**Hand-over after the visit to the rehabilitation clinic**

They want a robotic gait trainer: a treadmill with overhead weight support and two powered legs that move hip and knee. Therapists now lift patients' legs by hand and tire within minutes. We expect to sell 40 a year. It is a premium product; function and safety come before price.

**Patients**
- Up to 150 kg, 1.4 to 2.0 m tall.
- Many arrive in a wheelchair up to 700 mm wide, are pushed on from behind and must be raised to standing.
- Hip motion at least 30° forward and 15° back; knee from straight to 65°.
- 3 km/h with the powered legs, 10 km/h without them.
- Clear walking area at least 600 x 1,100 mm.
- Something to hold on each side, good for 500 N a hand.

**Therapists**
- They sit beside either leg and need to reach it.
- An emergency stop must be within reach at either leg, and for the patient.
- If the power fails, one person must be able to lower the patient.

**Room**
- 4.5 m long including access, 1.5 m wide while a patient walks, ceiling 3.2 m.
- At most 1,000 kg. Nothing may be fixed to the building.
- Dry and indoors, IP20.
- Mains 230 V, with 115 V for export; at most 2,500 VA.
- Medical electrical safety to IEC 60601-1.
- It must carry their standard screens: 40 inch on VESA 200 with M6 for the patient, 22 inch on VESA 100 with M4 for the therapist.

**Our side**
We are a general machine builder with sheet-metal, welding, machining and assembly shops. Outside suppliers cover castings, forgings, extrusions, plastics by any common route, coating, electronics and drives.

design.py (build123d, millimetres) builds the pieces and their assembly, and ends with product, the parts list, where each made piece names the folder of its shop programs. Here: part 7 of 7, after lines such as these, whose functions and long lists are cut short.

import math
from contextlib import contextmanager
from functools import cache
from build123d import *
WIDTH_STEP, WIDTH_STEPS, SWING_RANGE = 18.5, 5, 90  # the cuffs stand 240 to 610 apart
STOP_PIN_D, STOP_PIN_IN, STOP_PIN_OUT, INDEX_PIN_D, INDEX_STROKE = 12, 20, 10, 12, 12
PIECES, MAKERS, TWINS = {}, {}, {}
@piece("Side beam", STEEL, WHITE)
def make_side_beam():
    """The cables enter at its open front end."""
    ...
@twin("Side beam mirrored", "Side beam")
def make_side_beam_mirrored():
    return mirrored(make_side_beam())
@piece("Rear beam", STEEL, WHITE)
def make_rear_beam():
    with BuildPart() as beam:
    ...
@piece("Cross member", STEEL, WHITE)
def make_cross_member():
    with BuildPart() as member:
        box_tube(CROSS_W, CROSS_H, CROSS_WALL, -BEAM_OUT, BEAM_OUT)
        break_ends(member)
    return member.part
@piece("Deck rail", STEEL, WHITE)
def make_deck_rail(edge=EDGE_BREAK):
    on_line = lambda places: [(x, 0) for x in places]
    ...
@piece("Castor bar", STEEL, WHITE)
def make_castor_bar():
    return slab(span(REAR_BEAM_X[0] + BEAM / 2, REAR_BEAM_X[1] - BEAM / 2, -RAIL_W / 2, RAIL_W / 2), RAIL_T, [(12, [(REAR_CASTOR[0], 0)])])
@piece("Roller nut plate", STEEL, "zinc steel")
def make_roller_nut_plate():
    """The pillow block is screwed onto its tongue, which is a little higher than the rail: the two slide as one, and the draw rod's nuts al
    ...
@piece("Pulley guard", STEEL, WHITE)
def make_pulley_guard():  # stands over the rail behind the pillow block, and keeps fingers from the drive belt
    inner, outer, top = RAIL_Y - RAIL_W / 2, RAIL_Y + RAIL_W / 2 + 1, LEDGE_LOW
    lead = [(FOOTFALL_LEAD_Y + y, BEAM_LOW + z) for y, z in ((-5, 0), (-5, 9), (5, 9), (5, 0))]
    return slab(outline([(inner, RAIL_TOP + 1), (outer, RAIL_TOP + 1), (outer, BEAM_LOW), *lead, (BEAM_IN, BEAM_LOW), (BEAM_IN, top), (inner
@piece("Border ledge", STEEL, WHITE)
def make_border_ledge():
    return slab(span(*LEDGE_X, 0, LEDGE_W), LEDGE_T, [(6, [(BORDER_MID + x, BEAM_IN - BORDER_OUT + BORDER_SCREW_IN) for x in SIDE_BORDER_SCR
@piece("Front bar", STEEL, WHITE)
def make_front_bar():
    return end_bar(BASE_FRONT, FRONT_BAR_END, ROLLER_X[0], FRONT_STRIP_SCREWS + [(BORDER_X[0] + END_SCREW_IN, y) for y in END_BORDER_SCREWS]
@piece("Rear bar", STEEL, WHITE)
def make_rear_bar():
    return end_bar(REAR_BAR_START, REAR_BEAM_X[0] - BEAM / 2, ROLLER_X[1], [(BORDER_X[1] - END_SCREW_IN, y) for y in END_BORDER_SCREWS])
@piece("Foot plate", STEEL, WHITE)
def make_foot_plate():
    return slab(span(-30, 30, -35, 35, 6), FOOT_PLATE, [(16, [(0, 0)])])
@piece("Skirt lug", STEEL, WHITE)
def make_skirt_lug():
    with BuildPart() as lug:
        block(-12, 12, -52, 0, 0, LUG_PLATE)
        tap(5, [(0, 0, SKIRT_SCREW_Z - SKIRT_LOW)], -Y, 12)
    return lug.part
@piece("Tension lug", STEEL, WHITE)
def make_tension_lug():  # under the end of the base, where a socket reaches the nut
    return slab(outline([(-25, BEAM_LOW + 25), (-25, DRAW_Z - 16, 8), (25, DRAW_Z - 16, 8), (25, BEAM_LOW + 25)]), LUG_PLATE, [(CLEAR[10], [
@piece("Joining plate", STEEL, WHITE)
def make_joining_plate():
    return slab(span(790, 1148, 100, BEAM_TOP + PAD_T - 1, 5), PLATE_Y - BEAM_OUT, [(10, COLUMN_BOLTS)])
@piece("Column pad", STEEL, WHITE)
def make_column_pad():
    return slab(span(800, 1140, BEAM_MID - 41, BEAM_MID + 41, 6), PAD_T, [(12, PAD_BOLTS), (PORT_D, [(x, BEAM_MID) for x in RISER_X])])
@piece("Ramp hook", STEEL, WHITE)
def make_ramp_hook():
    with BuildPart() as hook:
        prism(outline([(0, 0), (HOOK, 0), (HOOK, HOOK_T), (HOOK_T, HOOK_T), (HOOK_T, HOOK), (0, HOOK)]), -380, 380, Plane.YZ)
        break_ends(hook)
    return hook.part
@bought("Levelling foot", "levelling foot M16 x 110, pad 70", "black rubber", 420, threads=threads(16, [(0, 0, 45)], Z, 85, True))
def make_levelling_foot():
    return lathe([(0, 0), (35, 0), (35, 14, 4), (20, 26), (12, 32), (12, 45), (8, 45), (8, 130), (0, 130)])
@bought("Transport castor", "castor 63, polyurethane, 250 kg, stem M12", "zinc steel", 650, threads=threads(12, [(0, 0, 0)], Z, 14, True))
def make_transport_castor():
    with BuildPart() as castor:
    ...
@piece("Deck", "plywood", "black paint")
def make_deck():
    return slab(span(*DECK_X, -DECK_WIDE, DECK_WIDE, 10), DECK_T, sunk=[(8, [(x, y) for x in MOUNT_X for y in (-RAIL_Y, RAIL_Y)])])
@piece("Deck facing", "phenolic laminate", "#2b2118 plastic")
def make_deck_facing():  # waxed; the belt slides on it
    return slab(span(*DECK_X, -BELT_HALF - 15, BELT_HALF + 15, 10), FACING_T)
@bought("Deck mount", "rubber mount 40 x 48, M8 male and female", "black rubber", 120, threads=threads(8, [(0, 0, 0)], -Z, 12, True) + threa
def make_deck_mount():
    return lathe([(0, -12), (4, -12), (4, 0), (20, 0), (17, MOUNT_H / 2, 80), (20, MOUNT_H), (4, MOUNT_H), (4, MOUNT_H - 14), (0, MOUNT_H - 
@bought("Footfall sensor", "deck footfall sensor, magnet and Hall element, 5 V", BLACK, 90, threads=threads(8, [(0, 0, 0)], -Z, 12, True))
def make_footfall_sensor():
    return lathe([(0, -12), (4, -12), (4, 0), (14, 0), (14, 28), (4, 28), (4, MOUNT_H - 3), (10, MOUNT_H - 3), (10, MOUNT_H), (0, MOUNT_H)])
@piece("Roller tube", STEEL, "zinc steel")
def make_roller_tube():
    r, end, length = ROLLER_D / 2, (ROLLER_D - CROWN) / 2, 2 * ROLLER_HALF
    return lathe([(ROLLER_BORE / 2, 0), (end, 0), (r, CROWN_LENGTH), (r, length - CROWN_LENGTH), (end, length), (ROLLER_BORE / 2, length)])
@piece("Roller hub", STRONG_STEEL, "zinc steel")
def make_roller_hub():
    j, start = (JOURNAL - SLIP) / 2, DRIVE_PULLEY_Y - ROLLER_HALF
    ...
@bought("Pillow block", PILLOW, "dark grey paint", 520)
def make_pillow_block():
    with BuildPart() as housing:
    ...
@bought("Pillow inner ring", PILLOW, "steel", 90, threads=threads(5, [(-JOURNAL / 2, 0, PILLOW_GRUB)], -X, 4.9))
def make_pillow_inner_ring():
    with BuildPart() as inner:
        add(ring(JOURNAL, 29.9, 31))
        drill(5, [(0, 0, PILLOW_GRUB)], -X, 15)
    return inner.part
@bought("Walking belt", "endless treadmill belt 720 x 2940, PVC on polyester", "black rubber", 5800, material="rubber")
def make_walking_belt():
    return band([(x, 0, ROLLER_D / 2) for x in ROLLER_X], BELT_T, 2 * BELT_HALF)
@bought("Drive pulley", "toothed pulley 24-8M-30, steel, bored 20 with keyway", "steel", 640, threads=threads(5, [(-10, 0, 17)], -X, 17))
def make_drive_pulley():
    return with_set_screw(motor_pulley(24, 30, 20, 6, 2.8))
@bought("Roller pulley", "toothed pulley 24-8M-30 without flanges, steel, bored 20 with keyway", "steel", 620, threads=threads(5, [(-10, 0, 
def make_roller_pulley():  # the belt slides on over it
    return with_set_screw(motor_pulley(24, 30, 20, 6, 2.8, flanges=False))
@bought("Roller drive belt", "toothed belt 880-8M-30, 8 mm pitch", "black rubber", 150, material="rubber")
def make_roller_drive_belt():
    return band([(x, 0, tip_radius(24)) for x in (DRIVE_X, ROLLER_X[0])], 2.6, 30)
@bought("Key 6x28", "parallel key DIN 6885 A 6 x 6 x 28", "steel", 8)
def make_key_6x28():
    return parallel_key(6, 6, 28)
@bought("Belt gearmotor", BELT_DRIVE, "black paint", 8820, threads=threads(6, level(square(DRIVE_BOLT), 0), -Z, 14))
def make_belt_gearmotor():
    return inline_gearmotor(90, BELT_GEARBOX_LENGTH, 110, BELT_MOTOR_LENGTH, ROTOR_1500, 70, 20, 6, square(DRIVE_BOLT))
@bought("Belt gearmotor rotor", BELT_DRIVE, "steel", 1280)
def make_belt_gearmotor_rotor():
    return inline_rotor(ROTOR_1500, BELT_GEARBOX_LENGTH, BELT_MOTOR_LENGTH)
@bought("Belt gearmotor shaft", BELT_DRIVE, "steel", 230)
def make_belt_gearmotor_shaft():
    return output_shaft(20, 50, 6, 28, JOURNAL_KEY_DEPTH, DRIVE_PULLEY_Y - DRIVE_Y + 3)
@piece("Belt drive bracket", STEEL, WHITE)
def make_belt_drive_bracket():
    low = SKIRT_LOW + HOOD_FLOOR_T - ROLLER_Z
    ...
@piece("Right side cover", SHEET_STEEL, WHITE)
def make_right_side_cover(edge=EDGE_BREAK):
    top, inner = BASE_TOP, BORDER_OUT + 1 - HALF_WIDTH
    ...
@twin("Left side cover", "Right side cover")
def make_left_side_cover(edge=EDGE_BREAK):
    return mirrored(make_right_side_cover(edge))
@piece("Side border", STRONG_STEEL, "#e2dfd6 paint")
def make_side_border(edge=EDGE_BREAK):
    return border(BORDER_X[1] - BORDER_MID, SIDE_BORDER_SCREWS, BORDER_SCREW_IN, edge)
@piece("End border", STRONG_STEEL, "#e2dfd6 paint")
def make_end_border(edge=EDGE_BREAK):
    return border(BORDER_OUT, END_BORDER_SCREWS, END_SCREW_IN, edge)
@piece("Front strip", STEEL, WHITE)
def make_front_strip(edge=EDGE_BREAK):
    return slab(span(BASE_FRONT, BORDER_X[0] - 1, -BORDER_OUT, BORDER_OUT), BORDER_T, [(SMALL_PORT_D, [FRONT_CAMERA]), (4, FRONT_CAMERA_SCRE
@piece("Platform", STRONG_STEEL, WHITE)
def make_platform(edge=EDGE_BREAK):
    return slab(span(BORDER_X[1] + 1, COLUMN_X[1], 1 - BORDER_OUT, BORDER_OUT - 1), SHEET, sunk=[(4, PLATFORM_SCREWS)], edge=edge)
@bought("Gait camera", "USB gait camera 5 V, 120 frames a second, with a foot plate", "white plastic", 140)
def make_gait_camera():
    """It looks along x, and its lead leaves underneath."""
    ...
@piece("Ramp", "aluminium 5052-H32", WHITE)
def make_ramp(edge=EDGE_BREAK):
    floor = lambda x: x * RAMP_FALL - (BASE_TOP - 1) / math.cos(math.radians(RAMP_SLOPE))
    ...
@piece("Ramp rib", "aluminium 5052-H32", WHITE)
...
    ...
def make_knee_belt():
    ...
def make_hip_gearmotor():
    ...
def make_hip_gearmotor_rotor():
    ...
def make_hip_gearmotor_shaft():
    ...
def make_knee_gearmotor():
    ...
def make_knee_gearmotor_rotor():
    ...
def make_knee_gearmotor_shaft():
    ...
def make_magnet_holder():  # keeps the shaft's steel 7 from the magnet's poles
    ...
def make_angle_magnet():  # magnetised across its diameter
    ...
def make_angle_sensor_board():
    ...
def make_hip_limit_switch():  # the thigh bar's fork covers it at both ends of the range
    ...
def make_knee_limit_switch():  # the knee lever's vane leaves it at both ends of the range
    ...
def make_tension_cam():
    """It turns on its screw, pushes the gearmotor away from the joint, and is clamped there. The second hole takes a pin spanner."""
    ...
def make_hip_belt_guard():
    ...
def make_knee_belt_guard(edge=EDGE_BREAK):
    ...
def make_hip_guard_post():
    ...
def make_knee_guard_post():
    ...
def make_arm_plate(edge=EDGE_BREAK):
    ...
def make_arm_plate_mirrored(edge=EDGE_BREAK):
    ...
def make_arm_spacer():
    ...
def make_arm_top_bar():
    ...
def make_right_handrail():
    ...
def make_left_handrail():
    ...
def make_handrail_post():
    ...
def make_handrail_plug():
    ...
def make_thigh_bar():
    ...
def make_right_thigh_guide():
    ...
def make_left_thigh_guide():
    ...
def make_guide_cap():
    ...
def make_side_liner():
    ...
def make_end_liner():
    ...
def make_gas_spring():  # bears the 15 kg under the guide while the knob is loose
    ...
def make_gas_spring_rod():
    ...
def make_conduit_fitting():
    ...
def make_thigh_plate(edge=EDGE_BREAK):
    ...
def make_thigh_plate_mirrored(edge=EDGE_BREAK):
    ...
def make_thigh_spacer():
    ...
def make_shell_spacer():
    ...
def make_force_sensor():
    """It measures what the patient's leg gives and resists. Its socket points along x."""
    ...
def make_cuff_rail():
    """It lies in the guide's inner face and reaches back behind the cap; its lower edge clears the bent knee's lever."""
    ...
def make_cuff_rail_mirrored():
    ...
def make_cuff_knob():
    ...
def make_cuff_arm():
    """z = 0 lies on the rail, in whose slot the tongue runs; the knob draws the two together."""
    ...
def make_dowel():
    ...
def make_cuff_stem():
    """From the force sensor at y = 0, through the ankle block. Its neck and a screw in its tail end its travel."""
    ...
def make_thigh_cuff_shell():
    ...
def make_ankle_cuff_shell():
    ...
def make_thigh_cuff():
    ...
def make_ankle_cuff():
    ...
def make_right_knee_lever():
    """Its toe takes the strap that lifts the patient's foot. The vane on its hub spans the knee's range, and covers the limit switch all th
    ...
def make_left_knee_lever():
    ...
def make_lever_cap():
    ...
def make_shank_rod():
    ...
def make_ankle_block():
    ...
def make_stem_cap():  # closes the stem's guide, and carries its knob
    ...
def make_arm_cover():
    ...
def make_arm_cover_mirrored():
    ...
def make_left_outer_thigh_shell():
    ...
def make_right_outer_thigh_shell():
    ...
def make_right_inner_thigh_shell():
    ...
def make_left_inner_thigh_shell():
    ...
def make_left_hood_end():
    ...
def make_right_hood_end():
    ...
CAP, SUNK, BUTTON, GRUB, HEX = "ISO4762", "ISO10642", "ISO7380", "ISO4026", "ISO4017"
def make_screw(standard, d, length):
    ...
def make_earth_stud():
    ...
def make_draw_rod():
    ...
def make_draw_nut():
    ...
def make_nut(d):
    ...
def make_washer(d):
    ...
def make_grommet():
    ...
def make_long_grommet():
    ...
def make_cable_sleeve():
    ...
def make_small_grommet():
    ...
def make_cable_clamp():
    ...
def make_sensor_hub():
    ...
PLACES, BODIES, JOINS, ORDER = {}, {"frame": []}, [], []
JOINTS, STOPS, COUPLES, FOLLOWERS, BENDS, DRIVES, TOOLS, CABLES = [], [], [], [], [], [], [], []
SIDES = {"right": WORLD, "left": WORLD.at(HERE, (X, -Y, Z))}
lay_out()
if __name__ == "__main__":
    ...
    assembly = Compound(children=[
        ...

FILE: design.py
        *[at * make_swivel_cap() for at in PLACES["Swivel cap"]],  # Swivel cap
        *[at * make_spindle_plate() for at in PLACES["Spindle plate"]],  # Spindle plate
        *[at * make_lock_plate() for at in PLACES["Lock plate"]],  # Lock plate
        *[at * make_detent_body() for at in PLACES["Detent body"]],  # Detent body
        *[at * make_detent_ball() for at in PLACES["Detent ball"]],  # Detent ball
        *[at * make_hanger_hub() for at in PLACES["Hanger hub"]],  # Hanger hub
        *[at * make_hanger_arm() for at in PLACES["Hanger arm"]],  # Hanger arm
        *[at * make_hanger_bar() for at in PLACES["Hanger bar"]],  # Hanger bar
        *[at * make_cross_plate() for at in PLACES["Cross plate"]],  # Cross plate
        *[at * make_index_strip() for at in PLACES["Index strip"]],  # Index strip
        *[at * make_slide_end_plate() for at in PLACES["Slide end plate"]],  # Slide end plate
        *[at * make_slide_block() for at in PLACES["Slide block"]],  # Slide block
        *[at * make_thigh_knob() for at in PLACES["Thigh knob"]],  # Thigh knob
        *[at * make_shank_knob() for at in PLACES["Shank knob"]],  # Shank knob
        *[at * make_hinge_lug() for at in PLACES["Hinge lug"]],  # Hinge lug
        *[at * make_hinge_lug_mirrored() for at in PLACES["Hinge lug mirrored"]],  # Hinge lug mirrored
        *[at * make_index_disc() for at in PLACES["Index disc"]],  # Index disc
        *[at * make_knuckle() for at in PLACES["Knuckle"]],  # Knuckle
        *[at * make_loom_clip() for at in PLACES["Loom clip"]],  # Loom clip
        *[at * make_hinge_pin() for at in PLACES["Hinge pin"]],  # Hinge pin
        *[at * make_end_washer() for at in PLACES["End washer"]],  # End washer
        *[at * make_index_plunger() for at in PLACES["Index plunger"]],  # Index plunger
        *[at * make_index_pin() for at in PLACES["Index pin"]],  # Index pin
        *[at * make_stop_pin() for at in PLACES["Stop pin"]],  # Stop pin
        *[at * make_joint_bearing_outer() for at in PLACES["Joint bearing outer"]],  # Joint bearing outer
        *[at * make_joint_bearing_inner() for at in PLACES["Joint bearing inner"]],  # Joint bearing inner
        *[at * make_hip_shaft() for at in PLACES["Hip shaft"]],  # Hip shaft
        *[at * make_knee_shaft() for at in PLACES["Knee shaft"]],  # Knee shaft
        *[at * make_key_8x63() for at in PLACES["Key 8x63"]],  # Key 8x63
        *[at * make_key_8x22() for at in PLACES["Key 8x22"]],  # Key 8x22

        *[at * make_key_5x20() for at in PLACES["Key 5x20"]],  # Key 5x20
        *[at * make_hip_pulley() for at in PLACES["Hip pulley"]],  # Hip pulley
        *[at * make_knee_pulley() for at in PLACES["Knee pulley"]],  # Knee pulley
        *[at * make_hip_drive_pulley() for at in PLACES["Hip drive pulley"]],  # Hip drive pulley
        *[at * make_knee_drive_pulley() for at in PLACES["Knee drive pulley"]],  # Knee drive pulley
        *[at * make_hip_belt() for at in PLACES["Hip belt"]],  # Hip belt
        *[at * make_knee_belt() for at in PLACES["Knee belt"]],  # Knee belt
        *[at * make_hip_gearmotor() for at in PLACES["Hip gearmotor"]],  # Hip gearmotor
        *[at * make_hip_gearmotor_rotor() for at in PLACES["Hip gearmotor rotor"]],  # Hip gearmotor rotor
        *[at * make_hip_gearmotor_shaft() for at in PLACES["Hip gearmotor shaft"]],  # Hip gearmotor shaft
        *[at * make_knee_gearmotor() for at in PLACES["Knee gearmotor"]],  # Knee gearmotor
        *[at * make_knee_gearmotor_rotor() for at in PLACES["Knee gearmotor rotor"]],  # Knee gearmotor rotor
        *[at * make_knee_gearmotor_shaft() for at in PLACES["Knee gearmotor shaft"]],  # Knee gearmotor shaft
        *[at * make_magnet_holder() for at in PLACES["Magnet holder"]],  # Magnet holder
        *[at * make_angle_magnet() for at in PLACES["Angle magnet"]],  # Angle magnet
        *[at * make_angle_sensor_board() for at in PLACES["Angle sensor board"]],  # Angle sensor board
        *[at * make_hip_limit_switch() for at in PLACES["Hip limit switch"]],  # Hip limit switch
        *[at * make_knee_limit_switch() for at in PLACES["Knee limit switch"]],  # Knee limit switch
        *[at * make_tension_cam() for at in PLACES["Tension cam"]],  # Tension cam
        *[at * make_hip_belt_guard() for at in PLACES["Hip belt guard"]],  # Hip belt guard
        *[at * make_knee_belt_guard() for at in PLACES["Knee belt guard"]],  # Knee belt guard
        *[at * make_hip_guard_post() for at in PLACES["Hip guard post"]],  # Hip guard post
        *[at * make_knee_guard_post() for at in PLACES["Knee guard post"]],  # Knee guard post
        *[at * make_arm_plate() for at in PLACES["Arm plate"]],  # Arm plate
        *[at * make_arm_plate_mirrored() for at in PLACES["Arm plate mirrored"]],  # Arm plate mirrored
        *[at * make_arm_spacer() for at in PLACES["Arm spacer"]],  # Arm spacer
        *[at * make_arm_top_bar() for at in PLACES["Arm top bar"]],  # Arm top bar
        *[at * make_right_handrail() for at in PLACES["Right handrail"]],  # Right handrail
        *[at * make_left_handrail() for at in PLACES["Left handrail"]],  # Left handrail
        *[at * make_handrail_post() for at in PLACES["Handrail post"]],  # Handrail post
        *[at * make_handrail_plug() for at in PLACES["Handrail plug"]],  # Handrail plug
        *[at * make_thigh_bar() for at in PLACES["Thigh bar"]],  # Thigh bar
        *[at * make_right_thigh_guide() for at in PLACES["Right thigh guide"]],  # Right thigh guide
        *[at * make_left_thigh_guide() for at in PLACES["Left thigh guide"]],  # Left thigh guide
        *[at * make_guide_cap() for at in PLACES["Guide cap"]],  # Guide cap
        *[at * make_side_liner() for at in PLACES["Side liner"]],  # Side liner
        *[at * make_end_liner() for at in PLACES["End liner"]],  # End liner
        *[at * make_gas_spring() for at in PLACES["Gas spring"]],  # Gas spring
        *[at * make_gas_spring_rod() for at in PLACES["Gas spring rod"]],  # Gas spring rod
        *[at * make_conduit_fitting() for at in PLACES["Conduit fitting"]],  # Conduit fitting
        *[at * make_thigh_plate() for at in PLACES["Thigh plate"]],  # Thigh plate
        *[at * make_thigh_plate_mirrored() for at in PLACES["Thigh plate mirrored"]],  # Thigh plate mirrored
        *[at * make_thigh_spacer() for at in PLACES["Thigh spacer"]],  # Thigh spacer
        *[at * make_shell_spacer() for at in PLACES["Shell spacer"]],  # Shell spacer
        *[at * make_force_sensor() for at in PLACES["Force sensor"]],  # Force sensor
        *[at * make_cuff_rail() for at in PLACES["Cuff rail"]],  # Cuff rail
        *[at * make_cuff_rail_mirrored() for at in PLACES["Cuff rail mirrored"]],  # Cuff rail mirrored
        *[at * make_cuff_knob() for at in PLACES["Cuff knob"]],  # Cuff knob
        *[at * make_cuff_arm() for at in PLACES["Cuff arm"]],  # Cuff arm
        *[at * make_dowel() for at in PLACES["Dowel"]],  # Dowel
        *[at * make_cuff_stem() for at in PLACES["Cuff stem"]],  # Cuff stem
        *[at * make_thigh_cuff_shell() for at in PLACES["Thigh cuff shell"]],  # Thigh cuff shell
        *[at * make_ankle_cuff_shell() for at in PLACES["Ankle cuff shell"]],  # Ankle cuff shell
        *[at * make_thigh_cuff() for at in PLACES["Thigh cuff"]],  # Thigh cuff
        *[at * make_ankle_cuff() for at in PLACES["Ankle cuff"]],  # Ankle cuff
        *[at * make_right_knee_lever() for at in PLACES["Right knee lever"]],  # Right knee lever
        *[at * make_left_knee_lever() for at in PLACES["Left knee lever"]],  # Left knee lever
        *[at * make_lever_cap() for at in PLACES["Lever cap"]],  # Lever cap
        *[at * make_shank_rod() for at in PLACES["Shank rod"]],  # Shank rod
        *[at * make_ankle_block() for at in PLACES["Ankle block"]],  # Ankle block
        *[at * make_stem_cap() for at in PLACES["Stem cap"]],  # Stem cap
        *[at * make_arm_cover() for at in PLACES["Arm cover"]],  # Arm cover
        *[at * make_arm_cover_mirrored() for at in PLACES["Arm cover mirrored"]],  # Arm cover mirrored
        *[at * make_left_outer_thigh_shell() for at in PLACES["Left outer thigh shell"]],  # Left outer thigh shell
        *[at * make_right_outer_thigh_shell() for at in PLACES["Right outer thigh shell"]],  # Right outer thigh shell
        *[at * make_right_inner_thigh_shell() for at in PLACES["Right inner thigh shell"]],  # Right inner thigh shell
        *[at * make_left_inner_thigh_shell() for at in PLACES["Left inner thigh shell"]],  # Left inner thigh shell
        *[at * make_left_hood_end() for at in PLACES["Left hood end"]],  # Left hood end
        *[at * make_right_hood_end() for at in PLACES["Right hood end"]],  # Right hood end
        *[at * make_earth_stud() for at in PLACES["Earth stud"]],  # Earth stud
        *[at * make_draw_rod() for at in PLACES["Draw rod"]],  # Draw rod
        *[at * make_draw_nut() for at in PLACES["Draw nut"]],  # Draw nut
        *[at * make_grommet() for at in PLACES["Grommet"]],  # Grommet
        *[at * make_long_grommet() for at in PLACES["Long grommet"]],  # Long grommet
        *[at * make_cable_sleeve() for at in PLACES["Cable sleeve"]],  # Cable sleeve
        *[at * make_small_grommet() for at in PLACES["Small grommet"]],  # Small grommet
        *[at * make_cable_clamp() for at in PLACES["Cable clamp"]],  # Cable clamp
        *[at * make_sensor_hub() for at in PLACES["Sensor hub"]],  # Sensor hub
        *[at * make_screw(BUTTON, 3, 10) for at in PLACES["Button screw M3x10"]],  # Button screw M3x10
        *[at * make_screw(BUTTON, 3, 12) for at in PLACES["Button screw M3x12"]],  # Button screw M3x12
        *[at * make_screw(BUTTON, 4, 8) for at in PLACES["Button screw M4x8"]],  # Button screw M4x8
        *[at * make_screw(BUTTON, 4, 12) for at in PLACES["Button screw M4x12"]],  # Button screw M4x12
        *[at * make_screw(BUTTON, 4, 20) for at in PLACES["Button screw M4x20"]],  # Button screw M4x20
        *[at * make_screw(BUTTON, 5, 10) for at in PLACES["Button screw M5x10"]],  # Button screw M5x10
        *[at * make_screw(BUTTON, 5, 12) for at in PLACES["Button screw M5x12"]],  # Button screw M5x12
        *[at * make_screw(BUTTON, 5, 16) for at in PLACES["Button screw M5x16"]],  # Button screw M5x16
        *[at * make_screw(BUTTON, 5, 20) for at in PLACES["Button screw M5x20"]],  # Button screw M5x20
        *[at * make_screw(BUTTON, 6, 20) for at in PLACES["Button screw M6x20"]],  # Button screw M6x20
        *[at * make_screw(BUTTON, 10, 12) for at in PLACES["Button screw M10x12"]],  # Button screw M10x12
        *[at * make_screw(CAP, 3, 10) for at in PLACES["Cap screw M3x10"]],  # Cap screw M3x10
        *[at * make_screw(CAP, 4, 8) for at in PLACES["Cap screw M4x8"]],  # Cap screw M4x8
        *[at * make_screw(CAP, 4, 10) for at in PLACES["Cap screw M4x10"]],  # Cap screw M4x10
        *[at * make_screw(CAP, 4, 12) for at in PLACES["Cap screw M4x12"]],  # Cap screw M4x12
        *[at * make_screw(CAP, 4, 16) for at in PLACES["Cap screw M4x16"]],  # Cap screw M4x16
        *[at * make_screw(CAP, 5, 8) for at in PLACES["Cap screw M5x8"]],  # Cap screw M5x8
        *[at * make_screw(CAP, 5, 10) for at in PLACES["Cap screw M5x10"]],  # Cap screw M5x10
        *[at * make_screw(CAP, 5, 16) for at in PLACES["Cap screw M5x16"]],  # Cap screw M5x16
        *[at * make_screw(CAP, 5, 25) for at in PLACES["Cap screw M5x25"]],  # Cap screw M5x25
        *[at * make_screw(CAP, 6, 12) for at in PLACES["Cap screw M6x12"]],  # Cap screw M6x12
        *[at * make_screw(CAP, 6, 16) for at in PLACES["Cap screw M6x16"]],  # Cap screw M6x16
        *[at * make_screw(CAP, 6, 20) for at in PLACES["Cap screw M6x20"]],  # Cap screw M6x20
        *[at * make_screw(CAP, 6, 25) for at in PLACES["Cap screw M6x25"]],  # Cap screw M6x25
        *[at * make_screw(CAP, 6, 30) for at in PLACES["Cap screw M6x30"]],  # Cap screw M6x30
        *[at * make_screw(CAP, 8, 20) for at in PLACES["Cap screw M8x20"]],  # Cap screw M8x20
        *[at * make_screw(CAP, 8, 25) for at in PLACES["Cap screw M8x25"]],  # Cap screw M8x25
        *[at * make_screw(CAP, 8, 40) for at in PLACES["Cap screw M8x40"]],  # Cap screw M8x40
        *[at * make_screw(CAP, 8, 60) for at in PLACES["Cap screw M8x60"]],  # Cap screw M8x60
        *[at * make_screw(CAP, 8, 110) for at in PLACES["Cap screw M8x110"]],  # Cap screw M8x110
        *[at * make_screw(CAP, 10, 30) for at in PLACES["Cap screw M10x30"]],  # Cap screw M10x30
        *[at * make_screw(CAP, 10, 40) for at in PLACES["Cap screw M10x40"]],  # Cap screw M10x40
        *[at * make_screw(CAP, 12, 25) for at in PLACES["Cap screw M12x25"]],  # Cap screw M12x25
        *[at * make_screw(CAP, 16, 35) for at in PLACES["Cap screw M16x35"]],  # Cap screw M16x35
        *[at * make_screw(SUNK, 4, 10) for at in PLACES["Countersunk screw M4x10"]],  # Countersunk screw M4x10
        *[at * make_screw(SUNK, 4, 12) for at in PLACES["Countersunk screw M4x12"]],  # Countersunk screw M4x12
        *[at * make_screw(SUNK, 5, 20) for at in PLACES["Countersunk screw M5x20"]],  # Countersunk screw M5x20
        *[at * make_screw(SUNK, 6, 12) for at in PLACES["Countersunk screw M6x12"]],  # Countersunk screw M6x12
        *[at * make_screw(SUNK, 6, 20) for at in PLACES["Countersunk screw M6x20"]],  # Countersunk screw M6x20
        *[at * make_screw(SUNK, 6, 25) for at in PLACES["Countersunk screw M6x25"]],  # Countersunk screw M6x25
        *[at * make_screw(SUNK, 6, 30) for at in PLACES["Countersunk screw M6x30"]],  # Countersunk screw M6x30
        *[at * make_screw(SUNK, 8, 20) for at in PLACES["Countersunk screw M8x20"]],  # Countersunk screw M8x20
        *[at * make_screw(SUNK, 8, 25) for at in PLACES["Countersunk screw M8x25"]],  # Countersunk screw M8x25
        *[at * make_screw(SUNK, 8, 30) for at in PLACES["Countersunk screw M8x30"]],  # Countersunk screw M8x30
        *[at * make_screw(SUNK, 8, 35) for at in PLACES["Countersunk screw M8x35"]],  # Countersunk screw M8x35
        *[at * make_screw(SUNK, 10, 20) for at in PLACES["Countersunk screw M10x20"]],  # Countersunk screw M10x20
        *[at * make_nut(5) for at in PLACES["Nut M5"]],  # Nut M5
        *[at * make_nut(8) for at in PLACES["Nut M8"]],  # Nut M8
        *[at * make_nut(10) for at in PLACES["Nut M10"]],  # Nut M10
        *[at * make_nut(16) for at in PLACES["Nut M16"]],  # Nut M16
        *[at * make_screw(GRUB, 5, 4) for at in PLACES["Set screw M5x4"]],  # Set screw M5x4
        *[at * make_screw(GRUB, 5, 12) for at in PLACES["Set screw M5x12"]],  # Set screw M5x12
        *[at * make_washer(5) for at in PLACES["Washer M5"]],  # Washer M5
        *[at * make_washer(6) for at in PLACES["Washer M6"]],  # Washer M6
        *[at * make_washer(10) for at in PLACES["Washer M10"]],  # Washer M10
        *[at * make_washer(16) for at in PLACES["Washer M16"]],  # Washer M16
    ])
    stride = lambda a, b: {f"{a} hip": 30, f"{a} knee": 0, f"{b} hip": -12, f"{b} knee": 25}
    swing = lambda a, b: {f"{a} hip": 22, f"{a} knee": 52, f"{b} hip": 6, f"{b} knee": -4}
    both = lambda name, value: {f"{side} {name}": value for side in SIDES}
    gait = [swing("right", "left"), stride("right", "left"), swing("left", "right"), stride("left", "right")] * 2
    product = {
        "name": "Robotic gait trainer",
        "yearly": 40,

        "pieces": PIECES,
        "bodies": BODIES,
        "joins": JOINS,
        "joints": JOINTS,
        "stops": STOPS,
        "couples": COUPLES,
        "followers": FOLLOWERS,
        "bends": BENDS,
        "drives": DRIVES,
        "tools": TOOLS,
        # Mains: 230 V 11 A from the fused inlet, through filter, inrush limiter and isolating transformer to the terminal block and three breakers:
        #   C10 for the drive rail, C4 for the power supply, C2 for the patient's screen. At 115 V it is 18 A as far as the transformer.
        # Under the hood: 2 x 2.5 from the inlet to the breakers; 2 x 1.5 for the drive rail, the braking resistor and the fuse block's feed; 2 x 0.75 behind C4 and C2 and to the computer.
        # Earth: from the inlet to a stud on the electrical panel, and on to the drives and to studs on frame, hood skin, service panel, arms and thighs.
        # Drive rail: 230 V 10 A through both contactors to eight servo drives, which share the braking resistor.
        # Control rail: 24 V 10 A from the power supply to the fuse block: 5 A for computer, touchscreen and sensors, 1 A for stop board and contactor coils,
        #   1 A for the fan, 4 A from drive to drive for their logic and the brakes, 1 A for the camera supply.
        # Camera rail: 12 V 2.5 A from the camera supply, on a lead of its own beside the depth camera's USB cable.
        # Hip and knee motors, from drives 1, 2, 4 and 5: a power cable (4 x 0.75, 8 across) and an encoder cable (3 x 2 x 0.14, 6 across) each; they have no brake.
        # Lift motors, from drives 3 and 6 and the boom drive: one cable each (4 x 0.75, brake pair, encoder pair, 11 across), on the drive's brake output.
        # Belt motor, from the belt drive: one cable (4 x 1.5, encoder pair, 13 across).
        # A leg's signal cable (4 x 2 x 0.14, 6 across) runs from the computer's motion card through the hip's splitter to the knee's, on eight poles: 1 24 V, 2 0 V,
        #   3 CAN high, 4 CAN low (both force sensors), 5 hip angle, 6 hip limit, 7 knee angle, 8 knee limit. Each four-pole branch has 1, 2 and its own one or two.
        # Other sensors, all to the computer: load cell, lift limit switches, footfall sensors, cameras and data ports on a lead each.
        # Stop buttons: the left column's, the right column's and the hand-held one lie in series, in two channels, on the yellow cables to the stop board. Each of its
        #   two force-guided relays drops a contactor and one channel of all eight drives' safe torque off (the yellow chain). The drives of legs and belt then short
        #   their motors, which brakes them; the boom's leaves its windings open, and its brake holds. The board restarts only through the break contacts of both
        #   relays and the mirror contacts of both contactors. Brake release and handwheel lower the patient without power.
        "cables": CABLES,
        "order": ORDER,
        "show": [
            {"move": both("width pin", INDEX_STROKE), "seconds": 0.2},
            {"move": {"boom lift": -400, **both("leg height", -60), **both("thigh length", 110), **both("shank length", 150), **both("hip width", -4 * WIDTH_STEP)}, "seconds": 1.4},
            {"move": {"boom lift": -300, **both("width pin", 0), **both("cuff height", 60), **both("step width", 55)}, "seconds": 0.5},
            *[{"move": {**pose, "belt": 300 * (k + 1)}, "seconds": 0.5} for k, pose in enumerate(gait)],
        ],
        "carries": [
            {"on": ["Hanger bar-1", "Hanger bar-2"], "newtons": 1500},
            {"on": ["Right handrail-1", "Left handrail-1"], "newtons": 1000},
            {"on": ["Deck-1"], "newtons": 1500},
            {"on": ["Side border-1"], "newtons": 1500},
            {"on": ["End border-2"], "newtons": 1500},
            {"on": ["Ramp-1"], "newtons": 2000},
        ],
        "spec": {"size": [4050, 1300, None], "grams": 900000, "volts": 230, "watts": 2500, "ip": 20, "mates": [["Screen plate-1", "VESA 200"], ["Touchscreen bracket-1", "VESA 100"]]},
    }
